**Hand-over after the customer visit: small welding arm**

The customer supplies equipment to builders of compact MIG welding cells, who have too few welders for short runs of brackets and frames. They need a six-axis welding robot arm that bolts to the cell's stand. Volume is 400 a year.

- Payload is 3 kg at the tool flange, torch included. Reach is 650 mm from the base axis to the wrist centre.
- The wire tip stays within 0.5 mm of the seam, also when an axis reverses.
- Speed: at least 300°/s on the first three axes and 400°/s on the others.
- Travel: base ±150°, shoulder 180° and elbow 200° in all, forearm roll ±170°, wrist bend ±120°, tool ±300°.
- It works between fixture posts, so its base and links are nowhere wider than 210 mm. With its torch it weighs at most 35 kg.
- The stand has a flat top with four M10 threads on a 160 mm square. The tool flange follows ISO 9409-1-31.5-4-M5.
- The torch is a 200 A air-cooled swan neck on a keyed 24 mm insulating post. A new torch must not need new teaching.
- The cabinet gives 220 V single phase, 1.0 kVA, through one cable with a 72-way size 16B plug.
- Without power every axis holds its pose. Positions are remembered even with the arm unplugged.
- If control fails, the base, shoulder and elbow are caught mechanically at full speed, reach and load.
- There is grinding dust and spatter, so no motor cable may lie outside. Cables of the outer arm can be renewed without opening the base.

We are a machine shop that builds in small series. We can keep permanent moulds for six pieces at most, none longer than 300 mm.

## Design

**What the arm must hold**

The worst static case is the arm stretched level with 3 kg at the flange. I set the shoulder axis (J2) 100 mm ahead of the base axis (J1), then 280 mm of upper arm and 270 mm of forearm, which gives the 650. The flange is 83 mm farther.

With estimated link masses, J2 carries upper arm 6.8 kg at 0.17 m, elbow 3.1 at 0.31, forearm 3.2 at 0.46, wrist 1.5 at 0.57, and flange with payload 3.2 at 0.63. That is 6.5 kg·m, or 64 N·m. With J2 on the base axis the links would have to span 650 instead of 550, and the same sum gives about 74 N·m. The offset therefore spares the shoulder drive 10 N·m. The elbow axis (J3) carries about 22 N·m.

The runaway case follows from the same masses. At full stretch the inertia about J1 is about 4.5 kg·m², so at 336°/s (5.9 rad/s) it stores about 75 J. J2 stores about 50 J and J3 about 13 J.

**Gears without backlash, motors beside them**

A planetary gear with 3 arcminutes of backlash moves the flange by 0.00087 × 730 = 0.6 mm at each reversal, which already exceeds the tip's 0.5. I take strain wave gears on all six axes.

A motor in line with the J2 reducer would be simplest. But the reducer's input ends 79.5 mm from the arm's middle plane, and a 400 W motor with brake is 114 long, so it would stand 193.5 mm out on one side. Half the allowed width is 105. So the motor lies beside the reducer, inside the link, and a 1:1 toothed belt under a cover joins them. This leaves the arm 188 wide over its shoulder covers. It also frees the centres of the J1 and J4 reducers for cables.

Ratings are the lower of reducer rating and motor torque × ratio × 0.7:

- **J1:** 400 W, size 25, 100:1. 67 N·m rated, 157 peak, 336°/s.
- **J2:** the same, but with the high-torque version of the reducer. 87 N·m rated, 204 peak, 336°/s. J2 needs 64 N·m: size 20 bears only 40, and the plain size 25 would have 3 in hand, which a brake at J6 would take.
- **J3:** 200 W, size 20, 100:1. 40 N·m rated, 82 peak, 360°/s. Size 17 would have nothing in hand at 22 N·m.
- **J4 and J5:** 100 W, size 17, 80:1. 17.9 N·m rated, 43 peak, 450°/s.
- **J6:** 50 W, size 14, 80:1. 7.8 N·m rated, 23 peak, 450°/s. That holds 3 kg up to 265 mm off its axis.

J1 to J4 use sealed hollow units, whose crossed rollers carry the link. J5 and J6 get component sets, 60 and 50 mm across against 80 for the smallest hollow unit here, so there I provide the bearings: two 50 × 65 × 7 ball bearings at J5 and a 25 × 41 × 8 crossed roller at J6.

The J6 motor sits directly in the wrist and reaches 28 mm behind the J5 axis. A brake like that of the 100 W motor would add 29 mm, and the wrist's barrel has a radius of only 43. So J6 has no brake, and the stop circuit shorts its windings instead.

**Links that open on one side**

Motors and reducers weigh 13 kg together, which leaves 22 kg for everything else. That means aluminium. The upper arm is 400 mm long, too long for a permanent mould under our limit. Milled from solid it would start as a 15 kg billet, for a link that weighs 6.8 kg with its motor and reducer. So the links are sand castings in A356, hollow round a core. We machine their faces, bores and threads.

Shoulder, upper arm and forearm are forks. The drive side is part of the link, and the idle side is a cast cheek that comes off, so the next link can be put in and the cables laid. The drive side locates the joint. The idle bearing has 0.1 mm of play on the cheek's spigot and is bonded there, so a cheek that sits slightly off does not strain it. Two dowels, one in a hole and one in a slot, place each cheek.

Covers are where permanent moulds pay. Each ABS cover is symmetric, so three moulds make all six. With the elbow cap and the J3 stop buffer that makes five moulds, the longest for a piece of 264 mm. Foam gaskets 1.5 thick lie under the covers. Small moulded feet stop them at 1 mm, and shoulder screws tighten on the casting, not on the plastic.

Pulleys, deck, J4 ring and J6 pieces are turned. Panel, lids and motor plates are laser-cut. The motor plates have slots that give ±1.5 mm for belt tension.

**Catching a runaway**

No rubber buffer that fits takes 75 J. At J1 a 42CrMo4 finger on the shoulder meets a block on the deck at a radius of 70 mm. It yields at about 8 kN, and bending through some 10 mm takes 80 J. It is then replaced. Two 6 mm dowels pass the torque from deck to pedestal.

J2 has a similar round finger, 11 mm thick, in a groove of the upper arm. J3 has a 12 mm pin between urethane crescents. At J5 a flat on the wrist meets a urethane tube on a 10 mm bar. J4 and J6 turn more than once round, so the controller limits them.

**Twelve cables for six joints**

Each motor has a power cable of 4 or 5 mm and an encoder cable of 3.5 mm. Ten of them rise through a sleeve of 24.5 mm bore in the J1 reducer, and four pass a 15 mm bore at J4. They fill a quarter of either. They cross J2, J3 and J5 through the hollow idle spigots, and lie in loops between ties so that they twist over a length. The set for J4 to J6 starts at a plug under the upper arm's idle cover, so it is renewed from there.

The cabinet's plug meets its socket on the rear panel, where 64 of 72 contacts are used. Two lithium cells behind a lid of their own feed the encoders. Their wires join the encoder cables inside the base, so unplugging the arm does not cut them.

**Building and servicing it**

The deck with the J1 drive goes into the pedestal, then the J1 motor from below. Shoulder, upper arm, elbow and forearm follow, with their reducers, motors and cheeks. The J6 drive is closed and greased on the bench. The harness is threaded ahead of each cheek; the covers and then the torch come last. Pins, blades and a gauge hole reset the zeros.

The price of central cables is belt service. To change the J1 or J4 belt, contacts must be released and the cables drawn back, and for J1 the arm comes off its stand.

**Check against the brief**

- Reach: met, 650 mm.
- Payload of 3 kg: to be tested. On estimated masses J2 uses 64 of its 87 N·m. Links 12% heavier, by which my tally of pieces exceeds the design mass, add about 5 N·m. A payload whose centre lies 100 mm beyond the flange adds 3, and so does the brake that J6 needs, below. Together that is about 75.
- Tip within 0.5 mm: to be tested, as the links and gears also flex.
- Speed: met, 336°/s at the slowest main axis and 450°/s on the others.
- Travel: met, with ±170°, 215°, 236°, ±190°, ±135° and ±360°.
- Width: met, 188 mm over the shoulder and 190 at the foot.
- Mass: the design mass is 28 kg, but my tally of pieces gives 31.5. Both are under 35; the first arm must be weighed.
- Stand, flange and cabinet plug: met, with four 11 mm holes on a 160 mm square, four M5 threads on a 31.5 mm circle, and a 72-way size 16B socket.
- New torch without teaching: the post stops under a lip and a dowel sits in its keyway. To be tested with several torches.
- Supply of 1.0 kVA: to be tested on a welding cycle. The motors add up to 1,250 W and must not all work at full rating together. Before release the cycle's draw, losses included, has to be worked out, and the controller must be set to keep it within the 1.0 kVA.
- Holding without power: not yet shown on J1 to J5. Their motors have spring brakes, but J2's must hold about 75 / 100 = 0.75 N·m, and the maker has to confirm the torque of all five. Missed on J6. Its gear holds about 1 N·m and the torch asks about 0.6, but a heavier offset tool sinks slowly. Before release J6 needs a motor with a spring brake, in a wrist some 29 mm longer. That adds about 0.35 kg at 0.57 m and carries the 3.2 kg at the flange 29 mm farther out, together 3 N·m, which the J2 reducer can bear. The longer wrist's clearance to the forearm at full bend, its J5 stop and its harness still have to be worked out.
- Positions kept when unplugged: met, as 5.2 Ah at 0.2 mA last 26,000 hours, about three years.
- Runaway: **J1 and J2 miss it.** At J1, 80 J against 75 leaves little in hand and nothing for the drive's own spinning parts or a motor that still pushes, which at three times its rated torque gives 267 N·m and adds 38 J over the 10 mm. J2's finger is sure of about 45 J forward and only 18 J backward, of the 50 needed, before the links meet. Before release both need crushable stops with a longer stroke, sized for all of these loads and, at J2, for the falling arm's weight. The travel beyond the brief, 20° each way at J1 and 35° in all at J2, can give that stroke if a sum with the spinning parts bears it out. J3 is to be reckoned the same way and tested.
- Motor cables inside: met. Renewal without opening the base: met. Cable life is to be tested.
- Dust and spatter: to be tested, above all spatter on the ABS. Common ABS burns on once lit, so the covers and the elbow cap are of a flame-retardant grade, V-0 by UL 94, which costs more.
- Moulds: met, five, up to 264 mm.
- Volume of 400 a year: not shown. Nine castings an arm make 3,600 a year, and the hours to machine them and build the arms must be set against what our shop has.

The model does not yet include the changes needed before release: it still has J6 without a brake in the shorter wrist, and the bending fingers at J1 and J2.

design.py (build123d, millimetres) builds the pieces and their assembly, and ends with product, the parts list, where each made piece names the folder of its shop programs. Part 1 of 5:

FILE: design.py
"""Six-axis welding robot arm: 3 kg payload, 650 mm reach to the wrist centre, with a swan-neck MIG torch."""
import math
from dataclasses import dataclass, replace
from functools import cache

from build123d import *


# Each link has its own frame: X along the link, Z along its joint. +Z is the idle side, which carries the
# harness under a screwed-on cheek; -Z is the drive side. A "half width" is measured from the arm's middle plane.

# ---------------------------------------------------------------- axes
J2_OFFSET, J2_HEIGHT = 100, 350
UPPER_ARM, FOREARM = 280, 270
WRIST = 83
ARM_ANGLE, FOREARM_ANGLE, TOOL_ANGLE = 54, 156, 188
J1_RANGE, J4_RANGE, J5_RANGE, J6_RANGE = 170, 190, 135, 360
J2_BACK, J2_FORWARD = 65, 150  # from upright
J3_FORWARD, J3_BACK = 116, 120  # from straight; 5 degrees farther the cover of the rolled forearm would meet the upper arm

# ---------------------------------------------------------------- shop sizes
STOCK, DRAFT, WALL, LEAD, CAST_R, CORE_NECK = 2, 1.2, 5.5, 0.5, 3, 56
PITCH = {3: 0.5, 4: 0.7, 5: 0.8, 6: 1, 8: 1.25, 10: 1.5}
CLEAR = {3: 3.4, 4: 4.5, 5: 5.5, 6: 6.6, 10: 11}
HEAD = {3: 5.5, 4: 7, 5: 8.5, 6: 10, 10: 16}
SINK = {3: 6, 4: 8, 5: 10}
KEY = {3: 2.5, 4: 3, 5: 4, 6: 5, 10: 8}
FIT, GRIP = 0.04, 0.02  # play of a pilot; interference of a stop pin or a large bearing
SMALL_GRIP, JOURNAL_GRIP = 0.01, 0.005  # interference of a thin bearing ring, and of a miniature bearing on its shaft (k5)
CLOSE_FIT = 0.02  # play of a pilot that centres a cup set
FLOAT, GLUE_GAP = 0.5, 0.1  # an idle bearing's play on its spigot, along and across: it is bonded where the drive side puts it
PEEL, FRICTION_SHIM = 0.2, 0.1  # a laminated shim, peeled to the measured gap; a diamond-coated shim in a face that carries torque
CORD, CORD_SEAT = 1, (0.75, 1.4)  # small O-rings, and the depth and width of their seats
DOWEL_SLIDE = 0.5  # the second dowel of a pair has this much room each way in its slot
EDGE_BREAK = 0.3  # the chamfer that the mill puts round each cut face of a casting
SHORT_THREAD = 7.2  # a blind M4 thread whose drill stops short of a cored room
ZERO = 4  # the pin or blade that sets an axis to its zero
RUN_GAP, SKIM = 2.5, 1.5  # where links pass each other a cast face is skimmed back, so that the foundry's scatter can't close the gap


def polar(r, angle, centre=(0, 0)):
    return centre[0] + r * math.cos(math.radians(angle)), centre[1] + r * math.sin(math.radians(angle))


def ring(d, count, start=0, centre=(0, 0)):
    return [polar(d / 2, start + 360 * k / count, centre) for k in range(count)]


def corners(a, b, centre=(0, 0)):
    return [(centre[0] + i * a, centre[1] + j * b) for i, j in ((1, -1), (1, 1), (-1, 1), (-1, -1))]


def turned_by(points, angle, centre=(0, 0)):
    c, s = math.cos(math.radians(angle)), math.sin(math.radians(angle))
    return [(centre[0] + x * c - y * s, centre[1] + x * s + y * c, *rest) for x, y, *rest in points]


# An outline is a list of circles (x, y, r), counter-clockwise and joined by their tangents; r < 0 is a hollow.
def rounded_box(x0, x1, y0, y1, r):
    return [(x1 - r, y0 + r, r), (x1 - r, y1 - r, r), (x0 + r, y1 - r, r), (x0 + r, y0 + r, r)]


def hollow(a, b, r):
    """The hollow of radius r that runs from circle a on to circle b."""
    span, ra, rb = math.dist(a[:2], b[:2]), a[2] + r, b[2] + r
    turn = math.degrees(math.atan2(b[1] - a[1], b[0] - a[0]) - math.acos((ra ** 2 + span ** 2 - rb ** 2) / (2 * ra * span)))
    return (*polar(ra, turn, a), -r)


def waisted(a, b, r):
    return [a, hollow(a, b, r), b, hollow(b, a, r)]


def grown(circles, by):
    return [(x, y, r + by) for x, y, r in circles]


def both_sides(half):
    """Circles or points on the -Y side, followed by their mirror images."""
    return half + [(x, -y, *rest) for x, y, *rest in half[::-1] if y]


# ---------------------------------------------------------------- bought drive units
@dataclass(frozen=True)
class Reducer:
    """Sealed hollow strain wave unit: flange seat on z = 0, output up, input down."""
    size: int
    ratio: int
    rated: int
    peak: int
    grams: int
    flange_d: float
    flange_t: float
    flange_pcd: float
    flange_m: int
    body_d: float
    depth: float
    out_z: float
    out_d: float
    out_pcd: float
    out_count: int
    out_m: int
    in_z: float
    in_d: float
    in_pcd: float
    shaft_d: float
    bore: float

    @property
    def out_thread(self):
        return 1.5 * self.out_m


R25 = Reducer(25, 100, 67, 157, 2100, 110, 9, 102, 4, 90, 27.5, 21, 76, 57, 12, 4, 33.5, 42, 35.5, 35, 29)
R20 = Reducer(20, 100, 40, 82, 1380, 90, 8, 84, 3, 74, 25.5, 19, 62, 46, 8, 4, 31.5, 34, 27.5, 26, 21)
R17 = Reducer(17, 80, 22, 43, 1000, 80, 7, 74, 3, 64, 28.5, 20, 54, 40, 12, 3, 35.5, 32, 25.5, 24, 19)
R25_STRONG = replace(R25, rated=87, peak=204)  # the high-torque version, with the same outside, for J2
FLANGE_SCREWS, INPUT_SCREWS, INPUT_THREAD, SCREW_START = 12, 6, 4.5, 15
PILOT = 1.5  # how far an output enters its link


@dataclass(frozen=True)
class CupSet:
    """Strain wave component set: the circular spline stands on z = 0, the cup hangs below it."""
    size: int
    ratio: int
    rated: float
    peak: int
    grams: int
    od: float
    width: float
    pcd: float
    count: int
    cup: float
    teeth_d: float
    boss_d: float
    boss_t: float
    boss_pcd: float
    hub_d: float
    hub: float


C17 = CupSet(17, 80, 22, 43, 150, 60, 6.5, 54, 12, 21.4, 43.2, 27.2, 3.6, 19, 18.8, -4.6)
C14 = CupSet(14, 80, 7.8, 23, 90, 50, 6, 44, 6, 18.5, 35.6, 23, 3, 17, 14.6, 4)
CUP_BORE, CUP_SCREWS = 11, 6


@dataclass(frozen=True)
class Motor:
    """AC servo motor: flange face on z = 0, shaft up; stator, brake and encoder follow each other downward."""
    watts: int
    torque: float
    grams: int
    square: float
    pilot: float
    pcd: float
    screw: int
    shaft_d: float
    shaft: float
    stator: float
    brake: float
    encoder: float
    key: tuple  # DIN 6885 A: width and height, length, and its middle above the flange; servos come with a 3 mm key in an 8 mm shaft

    @property
    def length(self):
        return self.stator + self.brake + self.encoder

    @property
    def holes(self):
        return ring(self.pcd, 4 if self.square == 60 else 2, 45)

    @property
    def flange(self):
        return self.square / 10 + 1

    def socket(self, k):
        """The middle of the power (k = 0) or encoder (k = 1) plug, beside the encoder."""
        return self.square / 2 - 6.5, (k - 0.5) * 12, 7 - self.length


M400 = Motor(400, 1.27, 1600, 60, 50, 70, 5, 14, 30, 66, 30, 18, (5, 20, 18))
M200 = Motor(200, 0.64, 1200, 60, 50, 70, 5, 14, 30, 49, 30, 18, (5, 20, 18))
M100 = Motor(100, 0.32, 700, 40, 30, 46, 4, 8, 25, 50, 29, 16, (3, 14, 16))
M50 = Motor(50, 0.16, 350, 40, 30, 46, 3, 8, 14.5, 38, 0, 16, (3, 8, 9.8))
M50_SHOULDER, M50_END_THREAD, END_WASHER = (10, 5), 6, (3.2, 12, 1)  # its short shaft clamps the wave generator against a shoulder: diameter, height
MOTOR_RPM = 6000


@dataclass(frozen=True)
class Belt:
    """A 1:1 stage of round-tooth HTD belt."""
    pitch: int
    teeth: int
    width: int
    centres: float

    @property
    def pitch_r(self):
        return self.pitch * self.teeth / (2 * math.pi)

    @property
    def tip_r(self):
        return self.pitch_r - {5: 0.57, 3: 0.38}[self.pitch]

    @property
    def face(self):
        return self.width + 2

    @property
    def hub(self):
        return 8 if self.pitch == 5 else 7

    @property
    def length(self):
        return round(2 * self.centres + self.pitch * self.teeth)

    @property
    def groove(self):
        depth, r, mouth = {5: (2.2, 1.5, 2), 3: (1.25, 1, 1.2)}[self.pitch]
        return [(self.tip_r + 1.5, 0, mouth), (self.tip_r - depth + r, 0, r)]


B1, B2, B3 = Belt(5, 32, 12, 75), Belt(5, 32, 12, 120), Belt(5, 32, 9, 157.5)
B4, B5 = Belt(3, 36, 6, 42), Belt(3, 36, 6, 123)
PULLEY_LAP, PULLEY_RIM = 5, 1  # how far a pulley laps over an input shaft; a motor pulley's flanges
PLATE_T, SLIDE = 5, 1.5  # motor plates, and their travel each way for belt tension
PLATE_D, PLATE_SLOTS = 88, corners(10, 35.5)
PLATE_SCREW, PLATE_WASHER = (4, 12), (8, 0.8)  # a captive washer, ISO 10673 type S, carries each head across its slot
BEARING_6811, BEARING_6810 = (55, 72, 9), (50, 65, 7)
BEARING_688, BEARING_684, CROSSED_ROLLER = (8, 16, 5), (4, 9, 4), (25, 41, 8)
DOWEL, STOP_PIN, STOP_LENGTH, STOP_OUT = 5, 12, 26, 7
STOP_GROOVE, STOP_PLAY = STOP_PIN + 1, 0.2  # the pin's groove, and its gap to the buffer at the end of the range
BUFFER_T, BUFFER_H, BUFFER_HORN = 3, 6.5, 0.6  # crescents of hard urethane in the ends of the J3 groove
OVERRUN = BUFFER_T + STOP_PLAY - (STOP_GROOVE - STOP_PIN) / 2  # how far such a groove runs on past the range
TIE_MOUNT, TIE_FOOT, TIE = (16, 11, 7), 2, (3.6, 1.2)  # cable tie saddle: length, width, height; its floor under the screw; the strap
TIE_SLOT = 4.2  # where the strap passes through the saddle
TIE_WASHER = (4.3, 9, 0.8)  # keeps a strap on a bare post
STOP_FOOT, STOP_FIT = (16, 52), 0.3  # across and along the joint's turn; its play in the seat, which is less than its screws have in their holes


@dataclass(frozen=True)
class Stop:
    """A steel stop block. Its origin lies on the joint's axis, in the top of its foot; the foot's ends bear in their seat, so the screws take no shear."""
    r: float
    foot_t: float
    lug: list
    lug_h: float
    screws: list
    sunk: bool = False
    root: float = 0  # radius in which the lug runs into the foot

    def foot(self, play=0):
        return grown(rounded_box(self.r - STOP_FOOT[0] / 2, self.r + STOP_FOOT[0] / 2, -STOP_FOOT[1] / 2, STOP_FOOT[1] / 2, 4.5), -play / 2)


# ---------------------------------------------------------------- covers
GASKET, GASKET_FREE = 1, 1.5  # as squeezed and as cut
COVER_WALL, COVER_FOOT = 2.5, 2.2  # a foot on each side of a screw passes through the gasket and seats on the casting
COVER_SEAT, COVER_INSET = 3, 4.6
SHOULDER_D, SHOULDER_HEAD, SHOULDER_THREAD = 4, 6, 6  # a cover screw is tightened on its own shoulder, not on the plastic
COVER_HOLE, LID_HOLE = 4.6, 4.4  # a moulding's holes leave room for the scatter of its shrinkage


@dataclass(frozen=True)
class Cover:
    circles: tuple
    height: float
    flank: float
    screws: tuple  # x, y and the way in which the screw's notch opens

    @property
    def points(self):
        return [s[:2] for s in self.screws]


def rim_screw(circle, angle, inset=COVER_INSET):
    return (*polar(circle[2] - inset, angle, circle), angle)


def cover(circles, height, flank, screws):
    return Cover(tuple(circles), height, flank, tuple(screws + [(x, -y, -a) for x, y, a in screws if a % 180]))


SHOULDER_ENDS, ARM_ENDS = ((0, 0, 54), (B2.centres, 0, 56)), ((UPPER_ARM - B3.centres, 0, 53), (UPPER_ARM, 0, 53))
FOREARM_ROOT, FOREARM_BELLY, FOREARM_TIP = (131, -9, 32), (181, 42, 90), (FOREARM + 3, 0, 38)
FOREARM_OUTLINE = both_sides([FOREARM_ROOT, FOREARM_BELLY, (250, -96, -60), FOREARM_TIP])
SHOULDER_WAIST = 110
SHOULDER_COVER = cover(waisted(*SHOULDER_ENDS, SHOULDER_WAIST), 21, 24, [rim_screw(SHOULDER_ENDS[0], 180), rim_screw(SHOULDER_ENDS[0], 90), rim_screw(SHOULDER_ENDS[1], 100), rim_screw(SHOULDER_ENDS[1], 0)])
ARM_COVER = cover(waisted(*ARM_ENDS, 700), 20, 26, [rim_screw(ARM_ENDS[0], 180), rim_screw(ARM_ENDS[0], 95), rim_screw(ARM_ENDS[1], 95), rim_screw(ARM_ENDS[1], 0)])
FOREARM_COVER = cover(FOREARM_OUTLINE, 23, 18, [rim_screw(FOREARM_ROOT, -150), rim_screw(FOREARM_BELLY, -99), (250, -32, -90), rim_screw(FOREARM_TIP, 0)])

# ---------------------------------------------------------------- pedestal and J1
FOOT, FOOT_T, FOOT_R, ANCHORS = 190, 25, 15, corners(80, 80)
ANCHOR_LENGTH, ANCHOR_WASHER = 40, (10.5, 20, 2)
ANCHOR_RECESS = 5  # cored relief under each anchor hole
PEDESTAL_R, PEDESTAL_H, PEDESTAL_MOUTH = 83, 185, 141
BOX_HALF, BOX_BACK, BOX_H, BOX_R = 58, 150, 183, 38
DECK_TOP, DECK_NECK, DECK_SCREWS = 199, 120, ring(154, 8, 180)[1:]  # the J1 stop stands in place of the eighth screw
DECK_DOWELS, DECK_DOWEL, DECK_DOWEL_OUT = ring(154, 2, 112.5), (6, 20), 8  # they take the J1 stop's torque into the pedestal
TURRET_Z = 210  # underside of the shoulder
J1_SEAT = TURRET_Z + PILOT - R25.out_z
J1_BELT = J1_SEAT - R25.in_z + PULLEY_LAP - B1.face / 2
J1_MOTOR = J1_BELT - 17.5 - PLATE_T
J1_POST, J1_POSTS = 40, [(50, -38), (50, 38), (18, 55), (18, -55)]
DECK_UNDER = J1_MOTOR + PLATE_T + J1_POST
J1_EYE = (38, 0)  # a spring balance is hooked in here, through the panel window, to tension the belt
# The lugs of two steel blocks, let into deck and shoulder, meet on a urethane pad at 170.4 degrees. The moving lug is a long finger that bears twice the drive's peak
# torque, and yields at 8 kN (550 N m): an overrun at full speed, reach and load (75 J) bends it by 25 degrees, and it is then renewed with the pad.
J1_STOP_R, J1_LUG_ANGLE, J1_LUG_H, J1_LUG_ROOT, J1_PAD = 70, 6, 10, 18, (14, 4, 9)
J1_FINGER_FILLET = 3  # the finger bends above its rounded root, and does not crack there
J1_LUG, J1_STOP_SCREWS = both_sides(turned_by([(J1_STOP_R + side * 6.8, 1, 1) for side in (-1, 1)], -J1_LUG_ANGLE / 2)), both_sides([(71, -19)])
J1_BLOCK, J1_FINGER = Stop(J1_STOP_R, 6, J1_LUG, J1_LUG_H, J1_STOP_SCREWS, sunk=True), Stop(J1_STOP_R, 8, J1_LUG, J1_LUG_ROOT + J1_LUG_H, J1_STOP_SCREWS, root=J1_FINGER_FILLET)
J1_FINGER_SEAT = J1_LUG_ROOT + J1_FINGER.foot_t
BOND_ANGLE, BOND_Z, BOND_WALL = 197, 174, 15  # the screw for the welding cell's bonding lead
PANEL_Z, PANEL_HALF, PANEL_HIGH, PANEL_T = 76, 55, 66, 5  # connector panel
PANEL_SCREWS, PANEL_RING = corners(49, 54, (0, PANEL_Z)), (4, 8, GASKET)  # a steel ring at each screw sets the gasket's squeeze and earths the pedestal
PANEL_WINDOW = rounded_box(-42, 42, PANEL_Z - 57, PANEL_Z + 57, 6.5)
SOCKET_Y, SOCKET_CUT, SOCKET_DEPTH, SOCKET_ROW = 23, (36, 86), 14, 6
SOCKET_SCREWS = corners(16, 51.5, (SOCKET_Y, PANEL_Z))  # size 16B bulkhead housing: 32 x 103
BATTERY_Y, BATTERY_CUT, BATTERY_LID = -23.5, (32, 110), (42, 130, 4)  # board and cells come out on a lid of their own
BATTERY_LID_SCREWS = corners(12, 60, (BATTERY_Y, PANEL_Z))
BOARD, BOARD_R, BOARD_AT, BOARD_POST = (30, 54, 1.6), 2, (BATTERY_Y, 102.5), 10  # battery board
BOARD_HOLES = [(0, -23.5), (0, 23.5)]
PACK, PACK_AT = (15, 51, 29), (BATTERY_Y, 48)  # two lithium AA cells
PACK_POSTS, PACK_POST, PACK_BAR_T, PACK_PAD = [(-11, 0), (11, 0)], 30, 2, (14, 8, 1.5)
EARTH_STUD, EARTH_WASHER, EARTH_LUG_T = (28, 26), (4.3, 8, 0.5), 1.6
SOLE_T, SOLE_RECESS = 2, 5  # bottom plate
SOLE_MOUTH = both_sides([(0, 0, 76), (72, -59, -12), (123, -37, 10)])
SOLE = grown(SOLE_MOUTH, 8)
SOLE_WALL_SCREWS, SOLE_BOX_SCREWS = both_sides([polar(80, -150), polar(80, -75)]), both_sides([(120, -51)])
SOLE_SCREWS = SOLE_WALL_SCREWS + SOLE_BOX_SCREWS
BASE_LOOP, BASE_LOOP_R, BASE_TIE_ANGLE, BASE_TIE_POST = (-15, 0), 50, 120, 60  # the harness's service loop ends at a tie that hangs from the deck
BASE_TIE = polar(BASE_LOOP_R, BASE_TIE_ANGLE, BASE_LOOP)

# ---------------------------------------------------------------- shoulder: origin on J1, in its underside
SH_FORK, SH_RING, SH_RIM, SH_TRAY = 51, 46, 72, 59  # half widths
SH_FRONT, SH_BACK, SH_TOP, SH_FLOOR = -73, 85, 116, 8
SH_J2, SH_SLOPE, BARREL_R = (-J2_OFFSET, J2_HEIGHT - TURRET_Z), -32, 60
SH_MOTOR = polar(B2.centres, SH_SLOPE, SH_J2)
SH_WAIST = 90  # this hollow just holds the whole rim of the cover, and leaves the upper arm room to fold back
SH_CHEEK = turned_by(waisted((0, 0, BARREL_R), (B2.centres, 0, 57.2), SH_WAIST), SH_SLOPE, SH_J2)
SH_COVER_SCREWS = turned_by(SHOULDER_COVER.points, SH_SLOPE, SH_J2)
SH_SKIRT = [(0, 0), (6, 4.5), (12, 11.5), (18, 20.5), (23, 31)]  # across the cheek, and how far the turret draws in there
SH_WINDOW = [(*SH_MOTOR, 35), (-38, 80, 15)]  # it stays inside the cheek's tray
SH_MOUTH = [*SH_WINDOW, (-43, 72, 17)]  # the turret's own opening is wider, and the cheek's face closes it
SH_FIXTURE = [(-48, 66), (-48, 76)]  # bolt the casting to the mill's plate, and lie under the drive-side cover
SH_CHEEK_SCREWS = [polar(42, a, SH_MOTOR) for a in (128, 0, 42, 236, 272, 315)]  # the first stands over the top wall
SH_DOWELS = [polar(42, a, SH_MOTOR) for a in (21, 251)]
SH_HATCH, LID, LID_T, LID_SCREWS = 66, rounded_box(-44, 44, -37.5, 37.5, 8), 2, corners(34, 24)  # (z, x)
SH_ROOF = 6  # the top wall under the lid, which holds the lid's threads
J2_BELT = SH_RING + R25.in_z - PULLEY_LAP + B2.face / 2
J2_MOTOR = 60
J2_PLATE_SCREWS = [(side * 35.5, side * y) for side in (1, -1) for y in (-10, 14)]  # about the motor; a key reaches each of them past the belt
# The J2 stop is a steel finger, screwed into the cheek's tray, that runs in a groove of the upper arm. It bears three times the drive's peak torque, and yields at 14 kN,
# before cheek or groove do
J2_STOP_R, J2_PIN, J2_PIN_ROOT, J2_PIN_TIP, J2_PIN_BEND = 49.5, 11, 55, 37, 4.5
J2_FINGER_FILLET = 2  # the finger bends above its rounded root, and does not crack there
J2_FINGER = Stop(J2_STOP_R, 8, [(J2_STOP_R, 0, J2_PIN / 2)], J2_PIN_ROOT - J2_PIN_TIP, both_sides([(J2_STOP_R, -19)]), root=J2_FINGER_FILLET)
SH_TIE_ANGLE, SH_TIE_POST = -50, 8  # the harness comes up to J2 from this side
SH_TIE = polar(34, SH_TIE_ANGLE, SH_J2)
J1_TUBE, J4_TUBE, TUBE_WALL, TUBE_COLLAR = (27, 76), (17.5, 82), 1.25, 2  # cable sleeves: diameter, length

# ---------------------------------------------------------------- upper arm: origin on J2
UA_FORK, UA_FLANGE, UA_RIM, UA_TRAY = 45, 49, 70, 53
UA_MOTOR, UA_J3 = (UPPER_ARM - B3.centres, 0), (UPPER_ARM, 0)
UA_BARREL, UA_BACK, UA_BELLY = (0, 0, BARREL_R + 0.8), (120, 0, 54), (112, 24, 51)
UA_SLOT = [(152, -40, 8), (170, -18, 8), (170, 18, 8), (146, 54, 10)]
UA_BODY = [UA_BARREL, hollow(UA_BARREL, UA_BACK, 60), UA_BACK, *UA_SLOT, UA_BELLY, hollow(UA_BELLY, UA_BARREL, 55)]
UA_HEEL, UA_KNUCKLE, UA_BROW = (*UA_MOTOR, 54.2), (*UA_J3, 58), (126, 7, 54.5)
UA_CHEEK = [UA_HEEL, hollow(UA_HEEL, UA_KNUCKLE, 700), UA_KNUCKLE, hollow(UA_KNUCKLE, UA_BROW, 900), UA_BROW]
UA_APRON = [(67, -35, 4), (118, -5, 48), (145, 53, 8), (112, 24, 48.5), (67, 48, 4)]
UA_APRON_SCREWS = [(73, -34), (81, 55), (68, -25), (69, 28), (70, 40)]  # the first two stand over the side walls
UA_WINDOW = [(*UA_MOTOR, 33), (90, 0, 13)]
UA_CHEEK_SCREWS = [polar(39, a, UA_MOTOR) for a in (-115, -60, 0, 60, 115)]
UA_DOWELS = [polar(39, a, UA_MOTOR) for a in (-88, 88)]
J2_OUT, J2_WEB = SH_RING - R25.out_z, 8.5
J3_SEAT, J3_MOTOR = 48, 57
J3_OUT = J3_SEAT - R20.out_z
J3_BELT = J3_SEAT + R20.in_z - PULLEY_LAP + B3.face / 2
J3_STOP = (42, 70)  # radius and bearing of the stop pin
UA_TIES = [(163, -22), (218, 24)]  # the harness is tied on each side of its in-line plug
INLINE_AT, INLINE, INLINE_WALL, INLINE_EAR = (207, -22), (34, 28, 13), 1.2, 3  # that plug's place, its mated size, its shroud and its flange
INLINE_SCREWS = [(x, INLINE[1] / 2 + 4) for x in (-12, -2)]
J2_ZERO_R, J3_ZERO_R = 41, 39  # a pin passes through cheek and link with the upper arm upright and the forearm level

# ---------------------------------------------------------------- elbow and forearm: origin on J3, +Y is their underside
EL_FRONT, EL_BACK, EL_TOP, EL_CHIN, EL_HALF = 59, -52, -54, 72, 44
EL_WALL, EL_WEB, EL_SIDE, EL_SWEEP = 7.5, 4.5, UA_FORK - RUN_GAP, 96  # both its sides are faced, and so is the fork as far as it sweeps
EL_CAP, EL_CAP_SCREWS = 24, [(EL_TOP + 7.5, -36, -135), (27, -37.6, -90), (EL_CHIN - 7.5, -36, -45)]  # (y, z) and the way to the rim, on one side
EL_RIB, EYES, EYE_SEAT, EYE_COLLAR = -39.5, [(0, -5), (0, 37)], EL_TOP + 3, 20  # a rib under the top holds two M8 threads (z, x) for DIN 580 lifting eyes
EL_COIL, EL_COIL_R, EL_TIE_Z, EL_TIE_GRIP = (-22, -14.5), 21, 16, 4  # the harness's slack coil for J4, and its tie under the top wall
J4_OUT, RING_D = 97, 88
J4_SEAT = J4_OUT - R17.out_z
J4_BELT = J4_SEAT - R17.in_z - 1 - B4.face / 2
J4_POST, J4_POSTS, J4_POST_SEAT = 22, [(52, -24.5), (52, 24.5)], 10
J4_MOTOR = EL_FRONT - EL_WALL - J4_POST - PLATE_T
FA_FORK, FA_RIM, FA_ROOT, FA_SLOT = 36, 51, J4_OUT - PILOT, 193
FA_MOTOR, FA_J5 = (FOREARM - B5.centres, 0), (FOREARM, 0)
FA_BODY = both_sides([(FA_ROOT + 2, -38, 5), (150, 150, 200), (179, -44, 6), (FA_SLOT - 6, -22, 6)])
FA_CHEEK = both_sides([(128, -13, 31.5), (181, 42, 93), (246, -99, -58), (FOREARM, 0, 43)])
FA_WINDOW = rounded_box(J4_OUT + 8, 174, -26, 26, 6.5)
FA_CHEEK_SCREWS, FA_DOWELS = both_sides([(134, -30.5), (155, -33), (181, -36)]), both_sides([(144.5, -32)])  # all inside the gasket
FA_HATCH, FA_PLUG, J5_SLOTS = 47, FA_SLOT - 2, corners(11, 26)
J5_SEAT, J5_MOTOR = 48, 45.5
J5_BELT = J5_MOTOR + M100.shaft - PULLEY_RIM - B5.face / 2  # the motor pulley is set flush with the end of its shaft
FA_TIE = (205, -25)
# The J5 stop is a hardened bar across the fork, in a urethane tube that a flat on the wrist's nose strikes. The drive's peak torque presses it in by 0.9 of the 2 that there is room for.
J5_BAR, J5_BUFFER, WR_FLAT, WR_FLAT_LENGTH = (10, 90), (20, 71), 33, 16
J5_STOP = (FOREARM - (WR_FLAT + STOP_PLAY + J5_BUFFER[0] / 2) / math.sin(math.radians(J5_RANGE)), 0)
J5_CAP_T, J5_SKIRT, J5_RING_T, J5_RING_BOSS = 3, (1.2, 3), 3, 8  # the cap's skirt: wall, depth
J5_O_RING, J5_O_SEAT = 46, 48.2  # bore of the O-ring on each face of the circular spline, and its recess
J5_ZERO = polar(37, 22)  # a pin passes through cheek and wrist with the wrist straight

# ---------------------------------------------------------------- wrist and tool: origin on J5, +Y is down
WR_R, WR_HALF, WR_NOSE, WR_FACE = 43, 35, 70, 50
WR_FLOOR, WR_TIE_POST, WR_GRIP = 27, 20, 6.1  # the floor of the cable way, the post on it, and how far from its middle the J6 cables are tied
J6_MOTOR, J6_ADAPTER, J6_BORE, J6_RING = 26, 9, 54, 51.5
J6_SPIGOT, J6_COLLAR = 2.5, (34.5, 6)  # how far the motor ring enters the housing; diameter and length of the motor's collar
J6_SEAT = J6_MOTOR + J6_ADAPTER + C14.width
J6_BEARING, J6_FRONT, J6_D, J6_SCREWS = 62, 76, 68, ring(60, 8, 22.5)
J6_SEAL, J6_PILOT_DEPTH, J6_LIP = (40, 47, 4), 2.2, (18.3, 1)  # the front ring sits this deep on the bearing; radius and thickness of its lip's edge
J6_RING_SCREWS = ring(60, 4, 45)  # they clamp the bearing before the drive goes into the wrist
J6_ZERO = polar(30, 180)  # a gauge lines this pin hole up with the flange's dowel hole
FLANGE_D, FLANGE_RECESS, FLANGE_PCD, FLANGE_PIN = 40, 20, 31.5, 5  # ISO 9409-1-31.5-4-M5
FLANGE_HOLES, FLANGE_DOWEL = ring(FLANGE_PCD, 4, 45), polar(FLANGE_PCD / 2, 180)
ADAPTER_R, ADAPTER_LAP, ADAPTER_WEB = 26, 6, 5
ADAPTER_T, ADAPTER_HEEL, ADAPTER_WELL = 16, 10, 42  # the foot under the clamp: its width, where it begins, and the room in it for the flange screws
ADAPTER_ANGLE, CLAMP_Y, CLAMP_T = TOOL_ANGLE - 180, 36, 15
ADAPTER_FOOT, ADAPTER_DOWELS, CLAMP_DOWEL = [(21, 81), (38, 81)], [(9, 81), (29.5, 81)], 4  # (z, x)
POST_AT, POST_D, CLAMP_ANGLE = (54, 63), 24, 30  # (z, x) of the torch's insulating post
CLAMP_HALF, CLAMP_EAR, CLAMP_SCREW, CLAMP_SLIT, CLAMP_HOSE = 17, 28, 20, 2, 14
CLAMP_LIP, POST_KEY = 2, 3  # the post stops under a lip, and a dowel stands this far into its keyway
TORCH_AT, TORCH_BODY, TORCH_NUT, TORCH_NECK = (50, 85), 90, 132, 162  # the stem's (z, x); where body, nut and neck begin
NECK_D, NECK_R, NECK_ANGLE, NECK_RUN = 11, 70, 30, (10, 59)


# ================================================================ modelling helpers
ACROSS = {"X": Plane.YZ, "Y": Plane.ZX, "Z": Plane.XY}  # points across an axis are (y, z), (z, x) and (x, y)
UP = (Align.CENTER, Align.CENTER, Align.MIN)


def outline(circles, z=0, axis="Z"):
    """The face inside a list of circles."""
    if len(circles) == 1:
        return ACROSS[axis].offset(z) * Face(Wire.make_circle(circles[0][2], Plane((*circles[0][:2], 0))))
    pairs = list(zip(circles, [*circles[1:], circles[0]]))
    normals = [math.degrees(math.atan2(b[1] - a[1], b[0] - a[0]) - math.acos(max(-1, min(1, round((a[2] - b[2]) / math.dist(a[:2], b[:2]), 12))))) for a, b in pairs]
    edges = []
    for (a, b), before, after in zip(pairs, normals[-1:] + normals, normals):
        sweep = (after - before) % 360 - (360 if a[2] < 0 else 0)
        edges.append(Edge.make_three_point_arc(*(polar(a[2], before + sweep * k / 2, a) for k in range(3))))
        if math.dist(polar(a[2], after, a), polar(b[2], after, b)) > 1e-3:
            edges.append(Edge.make_line(polar(a[2], after, a), polar(b[2], after, b)))
    return ACROSS[axis].offset(z) * Face(Wire(edges))


def prism(circles, z0, z1, draft=0, axis="Z"):
    """An outline drawn from z0 to z1; it narrows on the way by the draft angle."""
    if not draft:
        return Solid.extrude(outline(circles, z0, axis), ACROSS[axis].z_dir * (z1 - z0))
    end = grown(circles, -abs(z1 - z0) * math.tan(math.radians(draft)))
    return Solid.make_loft([outline(circles, z0, axis).outer_wire(), outline(end, z1, axis).outer_wire()], ruled=True)


def hollow_prism(circles, z0, z1, draft=0, axis="Z", both=False):
    """A prism for a cast hollow: its edge at z1, or both its edges, have the foundry's fillet."""
    solid, along = prism(circles, z0, z1, draft, axis), ACROSS[axis].z_dir
    return solid.fillet(CAST_R, [e for e in solid.edges() if any(all(abs(Vector(v).dot(along) - z) < 1e-3 for v in e.vertices()) for z in (z1, z0)[:1 + both])])


def disc(d, at=(0, 0)):
    return [(*at, d / 2)]


def rod(d, z0, z1, at=(0, 0), axis="Z", d1=None):
    """A cylinder from z0 to z1, or a cone that ends at d1."""
    plane = Plane(ACROSS[axis].from_local_coords((*at, z0)), x_dir=ACROSS[axis].x_dir, z_dir=ACROSS[axis].z_dir * math.copysign(1, z1 - z0))
    return Solid.make_cylinder(d / 2, abs(z1 - z0), plane) if d1 is None else Solid.make_cone(d / 2, d1 / 2, abs(z1 - z0), plane)


def chamfered(profile):
    """The corners (r, z) of a half section; a third number is the chamfer at that corner."""
    points = []
    for before, (r, z, *size), after in zip(profile[-1:] + profile, profile, profile[1:] + profile[:1]):
        for other in (before, after) if size else ():
            k = size[0] / math.dist(other[:2], (r, z))
            points.append((r + (other[0] - r) * k, z + (other[1] - z) * k))
        points += [] if size else [(r, z)]
    return points


def section(profile):
    return Face(Wire.make_polygon([(r, 0, z) for r, z in chamfered(profile)]))


def on(axis, level, points, way=1):
    """Places at points across an axis, with their z along it (way = 1) or against it."""
    return [ACROSS[axis].location * Location((x, y, level), (0 if way > 0 else 180, 0, 0)) for x, y in points]


# ---------------------------------------------------------------- machined features: the tool enters at top and stops at end
@dataclass(frozen=True)
class Feature:
    name: str
    axis: str
    top: float
    end: float

    @property
    def way(self):
        return 1 if self.top > self.end else -1


@dataclass(frozen=True)
class Facing(Feature):
    """A flat face over the area; an island (x, y, r) stays standing, as a spigot or a boss."""
    area: list
    island: tuple = None
    tip: float = None  # where a spigot ends in a lead-in

    def solids(self):
        layer = prism(self.area, self.top, self.end, axis=self.axis)
        if self.island:
            d, at = 2 * self.island[2], self.island[:2]
            keep = rod(d, self.end, self.top if self.tip is None else self.tip - self.way * LEAD, at, self.axis)
            if self.tip is not None:
                keep = keep.fuse(rod(d, self.tip - self.way * LEAD, self.tip, at, self.axis, d - 2 * LEAD))
            layer = layer.cut(keep)
        return layer.solids()


@dataclass(frozen=True)
class Pocket(Feature):
    circles: list

    def solids(self):
        return [prism(self.circles, self.top, self.end, axis=self.axis)]


@dataclass(frozen=True)
class Bore(Feature):
    """A round seat; one with a lead-in at mouth is H7, unless it is only a way for cables."""
    d: float
    at: tuple = (0, 0)
    mouth: float = None
    cables: bool = False

    @property
    def fits(self):
        return self.mouth is not None and not self.cables

    def solids(self):
        parts = [rod(self.d, self.top, self.end, self.at, self.axis)]
        if self.mouth is not None:
            parts.append(rod(self.d + 2 * LEAD + 1, self.mouth + self.way * 0.5, self.mouth - self.way * LEAD, self.at, self.axis, self.d))
        return parts


@dataclass(frozen=True)
class Spots(Feature):
    """Flat seats in a cast face; those that lie open to the hand have their rim broken."""
    d: float
    points: list
    open: bool = False

    def solids(self):
        return [rod(self.d, self.top, self.end, point, self.axis) for point in self.points]


@dataclass(frozen=True)
class Groove(Feature):
    """The arc in which a stop pin travels."""
    r: float
    first: float
    last: float
    width: float

    def solids(self):
        arc = Edge.make_three_point_arc(*(polar(self.r, a) for a in (self.first, (self.first + self.last) / 2, self.last)))
        with BuildSketch(Plane.XY.offset(self.top)) as slot:
            SlotArc(arc, self.width)
        return [Solid.extrude(slot.sketch.face(), (0, 0, self.end - self.top))]


@dataclass(frozen=True)
class DowelSlot(Feature):
    """It points at the other dowel of the pair, or at the pilot, so it stops the piece from turning and takes up the scatter of their distance."""
    d: float
    at: tuple
    other: tuple

    @property
    def circles(self):
        angle = math.degrees(math.atan2(self.other[1] - self.at[1], self.other[0] - self.at[0]))
        return [(*polar(end * DOWEL_SLIDE, angle, self.at), (self.d + CLOSE_FIT) / 2) for end in (-1, 1)]

    def solids(self):
        return [prism(self.circles, self.top, self.end, axis=self.axis)]


@dataclass(frozen=True)
class Holes(Feature):
    """kind: drill, ream or tap. A blind hole is drilled a little deeper than end; sink is (diameter, floor), or a countersink's diameter alone."""
    d: float
    points: list
    kind: str = "drill"
    blind: bool = False
    sink: tuple = None

    @property
    def drill(self):
        return round(self.d - {"drill": 0, "ream": 0.2, "tap": PITCH.get(self.d)}[self.kind], 1)

    @property
    def drilled_to(self):
        return self.end - self.way * self.blind * {"drill": 0, "ream": 1, "tap": 3 * PITCH.get(self.d, 0)}[self.kind]

    def solids(self):
        down = lambda z: abs(self.top - z)
        profile = [(self.d / 2, 0), (self.d / 2, down(self.end))]
        if self.drilled_to != self.end:
            profile += [(self.drill / 2, down(self.end)), (self.drill / 2, down(self.drilled_to))]
        profile.append((0, down(self.drilled_to) + self.blind * self.drill / 2 / math.tan(math.radians(70))))
        if self.sink and len(self.sink) == 2:
            profile[:1] = [(self.sink[0] / 2, 0), (self.sink[0] / 2, down(self.sink[1])), (self.d / 2, down(self.sink[1]))]
        elif self.sink:
            profile[:1] = [(self.sink[0] / 2, 0), (self.d / 2, (self.sink[0] - self.d) / 2)]
        hole = Solid.revolve(section([(0, 0), *profile]), 360, Axis.Z)
        return [place * hole for place in on(self.axis, self.top, self.points, -self.way)]


def tapped(name, axis, top, end, size, points, blind=True):
    return Holes(name, axis, top, end, size, points, "tap", blind)


@dataclass(frozen=True)
class FlankHoles:
    """Threads in a round flank, drilled in a jig; a spot is (radius, bearing, z) about the centre."""
    size: int
    depth: float
    spots: list
    centre: tuple = (0, 0)

    @property
    def places(self):
        return [Location((*self.centre[:2], 0), angle) * on("X", r, [(0, z)])[0] for r, angle, z in self.spots]

    @property
    def hole(self):
        return tapped("flank", "Z", 1, -self.depth, self.size, [(0, 0)])

    def solids(self):
        return [place * self.hole.solids()[0] for place in self.places]


def keyway(shaft_d, key):
    """The seat of a parallel key in the +X side of a shaft, DIN 6885."""
    width, length, middle = key
    return Pocket("keyway", "X", shaft_d / 2 + 0.4 * width, shaft_d / 2 - 0.6 * width, [(0, middle + end * (length - width) / 2, width / 2) for end in (-1, 1)])


def machine(features):
    """Cuts the features from the part that is being built: faces, pockets and bores first, then the holes."""
    for holes in (False, True):
        if tools := [tool for feature in features if isinstance(feature, Holes) == holes for tool in feature.solids()]:
            add(tools, mode=Mode.SUBTRACT)


ALL_OVER = rounded_box(-200, 400, -200, 400, 10)


def cover_holes(rim, points):
    return tapped("cover screws", "Z", rim, rim - math.copysign(7.5, rim), 3, points)


def idle_spigot(centre, face, bearing, link, tray):
    """A cheek's inner face with the hollow spigot of its bearing; link is the half width at which that bearing begins. The drive side locates the link."""
    bore, _, width = bearing
    tip = link - width
    return [Facing("inner face", "Z", tip - STOCK - 1, face, ALL_OVER, (*centre, bore / 2 + 2)),
            Facing("bearing spigot", "Z", tip - STOCK - 1, link + FLOAT, disc(bore + 6, centre), (*centre, (bore - GLUE_GAP) / 2), tip),
            Bore("cable way", "Z", tip, tray + STOCK + 1, bore - 10, centre, tip, cables=True),
            Bore("mouth of the cable way", "Z", tray, tray - 3, bore - 10, centre, tray, cables=True)]


def bearing_seat(face, bearing, way=1):
    _, outer, width = bearing
    return Bore("bearing seat", "Z", way * (face + 2), way * (face - width), outer - GRIP, mouth=way * face)


def stop_groove(face, floor, stop, first, last, width=STOP_GROOVE, overrun=OVERRUN):
    """The pin travels from first to last, and stops before the links meet.."""
    past = math.degrees(overrun / stop[0])
    return Groove("stop groove", "Z", face + 1, floor, stop[0], stop[1] - last - past, stop[1] - first + past, width)


def stop_boss(point, tray, rim):
    """It backs the stop pin inside a cheek's tray."""
    return prism(disc(STOP_PIN + 7, point), tray - 1, rim + STOCK, 2)


def over_dowels(top, end, d, pair, blind=False):
    """A piece goes onto two dowels with a slot and a reamed hole.."""
    return [DowelSlot("dowel slot", "Z", top, end, d, *pair), Holes("dowel", "Z", top, end, d, pair[1:], "ream", blind)]


def zero_hole(top, end, point, blind=False):
    return Holes("zero pin", "Z", top, end, ZERO, [point], "ream", blind)


def zero_notch(axis, face, floor, start, end):
    """A blade drops into this notch and the one across the joint.."""
    return Pocket("zero notch", axis, face, floor, [(*start, ZERO / 2), (*end, ZERO / 2)])


def stop_seat(face, point):
    """Reamed under size, so that the pin stays tight in warm aluminium."""
    return Holes("stop pin", "Z", face, face + STOP_LENGTH - STOP_OUT, STOP_PIN - GRIP, [point], "ream", True)


def stop_bar_seat(way):
    """The J5 bar lies in a blind hole of each cheek, and comes out with the idle one."""
    return Holes("stop bar", "Z", way * FA_FORK, way * (J5_BAR[1] / 2 + 0.2), J5_BAR[0] + 0.1, [J5_STOP], blind=True)


def sleeve_screws(tube):
    return ring(tube[0] + 8, 2)


# ================================================================ castings: each has its rough shape, its core and what is machined
def cheek_slope(inner, rim, shrink):
    return math.degrees(math.atan(shrink / (rim + STOCK - inner)))


def cast_hole(d, centre, parting, *ends):
    """A hole in green sand, which widens from the parting."""
    return [prism(disc(d, centre), parting, end, -3) for end in ends]


def bearing_boss(centre, face, bearing, link):
    """The rough spigot of an idle bearing, from a cheek's inner face inward."""
    return prism(disc(bearing[0] + 4 + 2 * STOCK, centre), face, link - bearing[2] - math.copysign(STOCK, face) if face > 0 else bearing[2] - link + STOCK, 2)


# ---------------------------------------------------------------- pedestal
@cache
def pedestal_rough():
    lean = math.tan(math.radians(DRAFT))
    with BuildPart() as rough:
        add(prism(rounded_box(-FOOT / 2, FOOT / 2, -FOOT / 2, FOOT / 2, FOOT_R), -STOCK, FOOT_T, DRAFT))
        fillet(rough.edges().group_by(Axis.Z)[-1], 3)
        add(prism(disc(2 * (PEDESTAL_R + (PEDESTAL_H - 10) * lean)), 10, PEDESTAL_H + STOCK, DRAFT))
        fillet(rough.edges().filter_by(GeomType.CIRCLE).filter_by(lambda e: e.radius > PEDESTAL_R and abs(e.arc_center.Z - FOOT_T) < 0.01), 4)
        add(cable_box(0, -STOCK))
    return rough.part


def cable_box(wall, floor):
    """The box behind the pedestal; with a wall, the room inside it."""
    lean = math.tan(math.radians(DRAFT))
    back, half, top, r = BOX_BACK - wall * 1.8, BOX_HALF - wall, BOX_H - wall, BOX_R - wall
    with BuildPart() as box:
        with BuildSketch(Plane.XZ):
            Polygon((30, floor), (back + STOCK + 3, floor), (back + STOCK + 3 - (top - floor) * lean, top), (30, top), align=None)
            fillet(vertices().group_by(Axis.Y)[-1].sort_by(Axis.X)[-1], r)
        extrude(amount=2 * half, both=True)
        with BuildSketch(Plane.YZ):
            Polygon(*[(s * (half + (top / 2 - z) * lean), z) for s, z in ((-1, floor), (1, floor), (1, top + 1), (-1, top + 1))], align=None)
        extrude(amount=2 * back, mode=Mode.INTERSECT)
        flanks = [f for f in box.faces() if abs(f.normal_at().Y) > 0.9]
        fillet([e for f in flanks for e in f.edges() if e.center().X > 31 and e.center().Z > floor + 1], 4)
    return box.part


@cache
def pedestal_core():
    r, neck, lean = PEDESTAL_R - WALL, PEDESTAL_MOUTH / 2 - STOCK, math.tan(math.radians(DRAFT))
    with BuildPart() as core:
        revolve(section([(0, 16), (r + (PEDESTAL_H - 16) * lean, 16, 2), (r + 25 * lean, PEDESTAL_H - 25), (neck, PEDESTAL_H - 15), (neck, PEDESTAL_H + STOCK), (0, PEDESTAL_H + STOCK)]), Axis.Z)
        add(cable_box(WALL + 0.5, 15) - rod(2 * PEDESTAL_R + 8, PEDESTAL_H - 18, PEDESTAL_H))
        add([prism(SOLE_MOUTH, -STOCK, 20), *(rod(HEAD[10] + 3, -STOCK, ANCHOR_RECESS, corner) for corner in ANCHORS)])
        add(prism(PANEL_WINDOW, BOX_BACK - 20, BOX_BACK + 6, axis="X"))
    return core.part


def panel_corner(side):
    """A cut at 45 degrees breaks an upright edge of the panel face, and runs out in the flank's draft where the cast round begins.."""
    middle = polar(PANEL_CUT_R, 45 * side, (BOX_BACK, side * BOX_HALF))
    return Pocket("corner of the panel face", "Z", -STOCK, BOX_H / 2, [(*polar(end * 4, -45 * side, middle), PANEL_CUT_R) for end in (-1, 1)])


PANEL_CUT_R = 10.5
BEHIND_PANEL = rounded_box(BOX_BACK, BOX_BACK + 22, -BOX_HALF - 15, BOX_HALF + 15, PANEL_CUT_R)
PEDESTAL_CUTS = [
    Facing("underside", "Z", -STOCK - 1, 0, ALL_OVER),
    Pocket("recess of the bottom plate", "Z", 0, SOLE_RECESS, grown(SOLE, 0.5)),
    tapped("bottom plate screws under the wall", "Z", SOLE_RECESS, SOLE_RECESS + SHORT_THREAD, 4, SOLE_WALL_SCREWS),
    tapped("bottom plate screws in the box", "Z", SOLE_RECESS, SOLE_RECESS + 9, 4, SOLE_BOX_SCREWS),
    Holes("locating dowels", "Z", 0, 12, 8, [(-50, -84), (50, 84)], "ream", True),
    Facing("deck face", "Z", PEDESTAL_H + STOCK + 1, PEDESTAL_H, disc(2 * PEDESTAL_R + 10)),
    Bore("deck pilot", "Z", PEDESTAL_H, PEDESTAL_H - 20, PEDESTAL_MOUTH, mouth=PEDESTAL_H),
    tapped("deck screws", "Z", PEDESTAL_H, PEDESTAL_H - 10, 5, DECK_SCREWS),
    Holes("deck dowels", "Z", PEDESTAL_H, PEDESTAL_H + DECK_DOWEL_OUT - DECK_DOWEL[1], DECK_DOWEL[0], DECK_DOWELS, "ream", True),
    Pocket("lower panel face", "Z", -STOCK, PANEL_Z + 5, BEHIND_PANEL),
    *(panel_corner(side) for side in (-1, 1)),
    Pocket("upper panel face", "Z", PANEL_Z + PANEL_HIGH + 20, PANEL_Z, BEHIND_PANEL),
]
ANCHOR_HOLES = Holes("anchor holes", "Z", FOOT_T, ANCHOR_RECESS, CLEAR[10], ANCHORS)
PANEL_HOLES = tapped("panel screws", "X", BOX_BACK, BOX_BACK - 16, 4, PANEL_SCREWS, False)
BOND = Rot(0, 0, BOND_ANGLE) * on("X", PEDESTAL_R + 0.3, [(0, BOND_Z)])[0]
PEDESTAL_SCREWS = FlankHoles(3, 9, [(PEDESTAL_R + (PEDESTAL_H - z) * math.tan(math.radians(DRAFT)), angle, z) for angle, z in ((259, 158), (268, 158), (247, 55))])  # threads for hose clips

def make_pedestal():
    with BuildPart() as pedestal:
        add(pedestal_rough())
        add(pedestal_core(), mode=Mode.SUBTRACT)
        machine([*PEDESTAL_CUTS, ANCHOR_HOLES, PANEL_HOLES, PEDESTAL_SCREWS])
        with Locations(BOND):
            Cylinder(2, 32, mode=Mode.SUBTRACT)
    return pedestal.part


# ---------------------------------------------------------------- shoulder
def shoulder_profile(floor):
    throat = (*SH_J2, -BARREL_R - 5.5)
    return [(SH_FRONT + 5, floor + 5, 5), (SH_BACK - 5, floor + 5, 5), (SH_BACK - 19, 113, 19), (35, SH_TOP + 10, -8),
            (*polar(BARREL_R + 11.6, -22, SH_J2), 6), throat, (*polar(BARREL_R + 11.6, -62.5, SH_J2), 6)]


def shoulder_cheek_rough(side, inner, floor):
    """The peanut-shaped cheek with its share of the round turret."""
    with BuildPart() as cheek:
        add(prism(SH_CHEEK, side * inner, side * (SH_RIM + STOCK), cheek_slope(inner, SH_RIM, 1)))
        steps = [(inner + w * (SH_RIM + STOCK - inner) / SH_SKIRT[-1][0], by, 0.04 * w) for w, by in SH_SKIRT]
        loft([outline([(SH_FRONT + 6 + by, floor + 5 + rise, 5), (SH_BACK - 6 - by, floor + 5 + rise, 5), (SH_BACK - 21 - by, 108 - by, 20), (SH_FRONT + 6 + by, 100 - by / 2, 5)], side * w) for w, by, rise in steps])
    return cheek.part


@cache
def shoulder_rough():
    with BuildPart() as rough:
        add(prism(shoulder_profile(-STOCK - 2), -SH_FORK, SH_FORK + STOCK, 1))
        add(shoulder_cheek_rough(-1, SH_FORK, -STOCK - 1))
        add(prism(disc(2 * BARREL_R - 2, SH_J2), -SH_FORK, STOCK - SH_RING, 3))
        add(cast_hole(R25.body_d - 8, SH_J2, -SH_FORK, STOCK - SH_RING, -SH_RIM - STOCK), mode=Mode.SUBTRACT)
        add(prism(disc(PLATE_D - 2, SH_MOTOR), -SH_RIM - STOCK, -J2_MOTOR - STOCK, 3), mode=Mode.SUBTRACT)
    return rough.part


@cache
def shoulder_core():
    with BuildPart() as core:
        roof, brow, chin = (42, SH_TOP - SH_ROOF + 8, -8), (-29, 104, 5), (SH_FRONT + 12, 73, 5)
        room = [(SH_FRONT + 14, SH_FLOOR + 9.5, 8), (SH_BACK - 14, SH_FLOOR + 9.5, 8), (SH_BACK - 20, 107, 14), roof, brow, hollow(brow, chin, BARREL_R + 12), chin]
        add(hollow_prism(room, -SH_FORK, SH_FORK - 10, both=True))
        boss = rounded_box(J1_STOP_R - STOP_FOOT[0] / 2 - WALL - 0.5, SH_BACK + 10, -10, J1_FINGER_SEAT + 10, 5)  # over the J1 stop
        add(hollow_prism(boss, -STOP_FOOT[1] / 2 - WALL - 1, STOP_FOOT[1] / 2 + WALL + 1, both=True), mode=Mode.SUBTRACT)
        add(prism(grown(SH_MOUTH, -STOCK), SH_FORK - 10, SH_FORK + STOCK))
        add(prism(disc(CORE_NECK, SH_MOTOR), -J2_MOTOR - STOCK, -SH_FORK))
    return core.part


def motor_window(motor, centre, slope=0):
    reach = [abs(v) + motor.square / 2 + 0.5 for v in polar(SLIDE, slope)]
    return rounded_box(centre[0] - reach[0], centre[0] + reach[0], centre[1] - reach[1], centre[1] + reach[1], 6.5)


def shifted(points, by):
    return turned_by(points, 0, by)


SHOULDER_CUTS = [
    Facing("cheek face", "Z", SH_FORK + STOCK + 1, SH_FORK, ALL_OVER),
    Pocket("cable window", "Z", SH_FORK, SH_FORK - 11, SH_MOUTH),
    tapped("blind cheek screw", "Z", SH_FORK, SH_FORK - 11, 5, SH_CHEEK_SCREWS[:1]),
    tapped("cheek screws", "Z", SH_FORK, SH_FORK - 11, 5, SH_CHEEK_SCREWS[1:], False),
    Holes("cheek dowels", "Z", SH_FORK, SH_FORK - 11, DOWEL, SH_DOWELS, "ream"),
    Facing("reducer seat", "Z", STOCK + 1 - SH_RING, -SH_RING, disc(2 * BARREL_R + 1, SH_J2)),
    Bore("reducer bore", "Z", -SH_RING, -SH_RIM - 0.5, R25.body_d, SH_J2, -SH_RING),
    tapped("reducer screws", "Z", -SH_RING, -SH_RING - 9, R25.flange_m, ring(R25.flange_pcd, FLANGE_SCREWS, SCREW_START, SH_J2)),
    Facing("cover face", "Z", -SH_RIM - STOCK - 1, -SH_RIM, ALL_OVER),
    Bore("motor plate seat", "Z", -SH_RIM, -J2_MOTOR, PLATE_D + 4, SH_MOTOR),
    Pocket("motor window", "Z", -J2_MOTOR, 1 - SH_FORK, motor_window(M400, SH_MOTOR, SH_SLOPE)),
    tapped("motor plate screws", "Z", -J2_MOTOR, -SH_FORK + 1, 4, shifted(J2_PLATE_SCREWS, SH_MOTOR), False),
    cover_holes(-SH_RIM, SH_COVER_SCREWS),
    Holes("fixture holes", "Z", -SH_RIM, -SH_FORK, CLEAR[5], SH_FIXTURE),
    Facing("underside", "Y", -STOCK - 3, 0, ALL_OVER),
    Bore("output pilot", "Y", 0, PILOT, R25.out_d + FIT, mouth=0),
    Bore("room for the input shaft", "Y", PILOT, PILOT + 1.5, R25.shaft_d + 7),
    Bore("sleeve seat", "Y", PILOT + 1.5, SH_FLOOR + 2, J1_TUBE[0], mouth=PILOT + 1.5),
    tapped("sleeve screws", "Y", PILOT + 1.5, SH_FLOOR + 2, 3, sleeve_screws(J1_TUBE), False),
    Holes("output screws", "Y", PILOT, SH_FLOOR + 2, CLEAR[R25.out_m], ring(R25.out_pcd, R25.out_count)),
    Pocket("seat of the J1 stop", "Y", 0, J1_FINGER_SEAT, turned_by(J1_FINGER.foot(), 90)),
    tapped("J1 stop screws", "Y", J1_FINGER_SEAT, J1_FINGER_SEAT + 11, 5, turned_by(J1_STOP_SCREWS, 90), False),
    zero_notch("Y", 0, 2, (4 - DECK_NECK / 2, 0), (-SH_RIM - 3, 0)),
    Pocket("lid face", "Y", SH_TOP + 12, SH_TOP, rounded_box(-45.5, 66, -48, 39, 8.5)),
    Bore("hatch and screw seat", "Y", SH_TOP, SH_FLOOR, SH_HATCH),
    tapped("lid screws", "Y", SH_TOP, SH_TOP - 7, 3, LID_SCREWS, False),
]


def make_shoulder():
    with BuildPart() as shoulder:
        add(shoulder_rough())
        add(shoulder_core(), mode=Mode.SUBTRACT)
        machine(SHOULDER_CUTS)
    return shoulder.part


@cache
def shoulder_cheek_casting():
    inner = SH_FORK - STOCK
    with BuildPart() as rough:
        add(shoulder_cheek_rough(1, inner, 0.5))
        add(prism(disc(2 * BARREL_R - 1, SH_J2), inner, SH_RING - STOCK, 3))
        add(bearing_boss(SH_J2, SH_RING - STOCK, BEARING_6811, UA_FORK))
        add(hollow_prism(turned_by(grown(SHOULDER_COVER.circles, -7.5), SH_SLOPE, SH_J2), SH_RIM + STOCK, SH_TRAY, 3), mode=Mode.SUBTRACT)
        add(prism(turned_by(grown(J2_FINGER.foot(), 5), SH_SLOPE, SH_J2), SH_TRAY - 1, SH_TRAY + 3, 3))  # a pad round the J2 stop
    return rough.part


SHOULDER_CHEEK_CUTS = [
    *idle_spigot(SH_J2, SH_RING, BEARING_6811, UA_FORK, SH_TRAY),
    Facing("joint face", "Z", SH_RING, SH_FORK, ALL_OVER, (*SH_J2, BARREL_R - 1.5)),
    *over_dowels(SH_FORK, SH_TRAY + 1, DOWEL, SH_DOWELS),
    zero_hole(SH_RING, SH_TRAY + 1, polar(J2_ZERO_R, 90, SH_J2)),
    Facing("cover face", "Z", SH_RIM + STOCK + 1, SH_RIM, ALL_OVER),
    Pocket("cable window", "Z", SH_RIM, SH_FORK - 0.5, SH_WINDOW),
    Pocket("seat of the J2 stop", "Z", SH_TRAY + 4, J2_PIN_ROOT, turned_by(J2_FINGER.foot(), SH_SLOPE, SH_J2)),
    Pocket("room for its finger to bend", "Z", J2_PIN_ROOT, SH_RING - 0.5, turned_by([(J2_STOP_R, side * J2_PIN_BEND, J2_PIN / 2 + 1) for side in (-1, 1)], SH_SLOPE, SH_J2)),
    Bore("room for its root", "Z", J2_PIN_ROOT, J2_PIN_ROOT - 1, J2_PIN + 2 * J2_FINGER_FILLET + 0.5, polar(J2_STOP_R, SH_SLOPE, SH_J2)),
    tapped("J2 stop screws", "Z", J2_PIN_ROOT, SH_RING, 5, turned_by(J2_FINGER.screws, SH_SLOPE, SH_J2), False),
    Holes("cheek screws", "Z", SH_TRAY + CAST_R + 1, SH_FORK, CLEAR[5], SH_CHEEK_SCREWS, sink=(SINK[5], SH_TRAY - 1)),
    tapped("tie post", "Z", SH_TRAY, SH_TRAY - 7, 3, [SH_TIE]),
    cover_holes(SH_RIM, SH_COVER_SCREWS),
]
SHOULDER_CHEEK_PLUGS = FlankHoles(4, 5.2, [(BARREL_R - 1, angle, 67) for angle in (142, 153, 177)], SH_J2)  # plugged threads for a hose guide


def make_shoulder_cheek():
    with BuildPart() as cheek:
        add(shoulder_cheek_casting())
        machine([*SHOULDER_CHEEK_CUTS, SHOULDER_CHEEK_PLUGS])
    return cheek.part


# ---------------------------------------------------------------- upper arm
UA_ROOM = [(x, y, r if r < 0 else max(r, 5)) for x, y, r in grown([UA_BARREL, UA_BODY[1], UA_BACK, *turned_by(UA_SLOT, 0, (-3.5, 0)), *UA_BODY[-2:]], -WALL - 1)]
UA_NECK, UA_RECESS = BEARING_6811[1] - 10, R25.body_d - 2
UA_PLATE_POCKET = [(*UA_MOTOR, PLATE_D / 2 + 2), (193, 0, 39)]


@cache
def upper_arm_rough():
    with BuildPart() as rough:
        add(prism(UA_BODY, -UA_FORK, UA_FORK + STOCK, 1))
        add(prism(UA_CHEEK, -UA_FORK, -UA_RIM - STOCK, cheek_slope(UA_FORK, UA_RIM, 1)))
        add(cast_hole(R20.body_d - 8, UA_J3, -UA_FORK, -UA_RIM - STOCK), mode=Mode.SUBTRACT)
        add(prism(grown(UA_PLATE_POCKET, -STOCK), -UA_RIM - STOCK, -J3_MOTOR - STOCK, 3), mode=Mode.SUBTRACT)
    return rough.part


@cache
def upper_arm_core():
    with BuildPart() as core:
        add(hollow_prism(UA_ROOM, WALL + 1 - UA_FORK, UA_FORK - 11, both=True))
        add(rod(R25.flange_d + 12, -UA_FORK, J2_WEB - J2_OUT + STOCK, d1=R25.body_d + 22), mode=Mode.SUBTRACT)
        add(rod(2 * BARREL_R, J2_PIN_TIP - 5, UA_FORK), mode=Mode.SUBTRACT)  # backs the stop groove
        add(hollow_prism(rounded_box(UA_MOTOR[0] - 34, UA_MOTOR[0] + 34, -42, 42, 20), 0, -UA_FORK - 3))
        add(prism(grown(UA_WINDOW, -STOCK), UA_FORK - 11, UA_FORK + STOCK))
        add([hollow_prism(disc(UA_RECESS), -UA_FORK, -J2_OUT - PILOT - STOCK), rod(R25.shaft_d - 2, -UA_FORK + 1, 0)])
        add(prism(disc(UA_NECK), J2_PIN_TIP - 6, UA_FORK + STOCK))
        add(prism(disc(CORE_NECK, UA_MOTOR), -J3_MOTOR - STOCK, -UA_FORK))
    return core.part


J2_GROOVE = stop_groove(UA_FORK, J2_PIN_TIP - 0.5, (J2_STOP_R, SH_SLOPE), 90 - J2_BACK, 90 + J2_FORWARD, J2_PIN + 1, STOP_PLAY - 0.5)
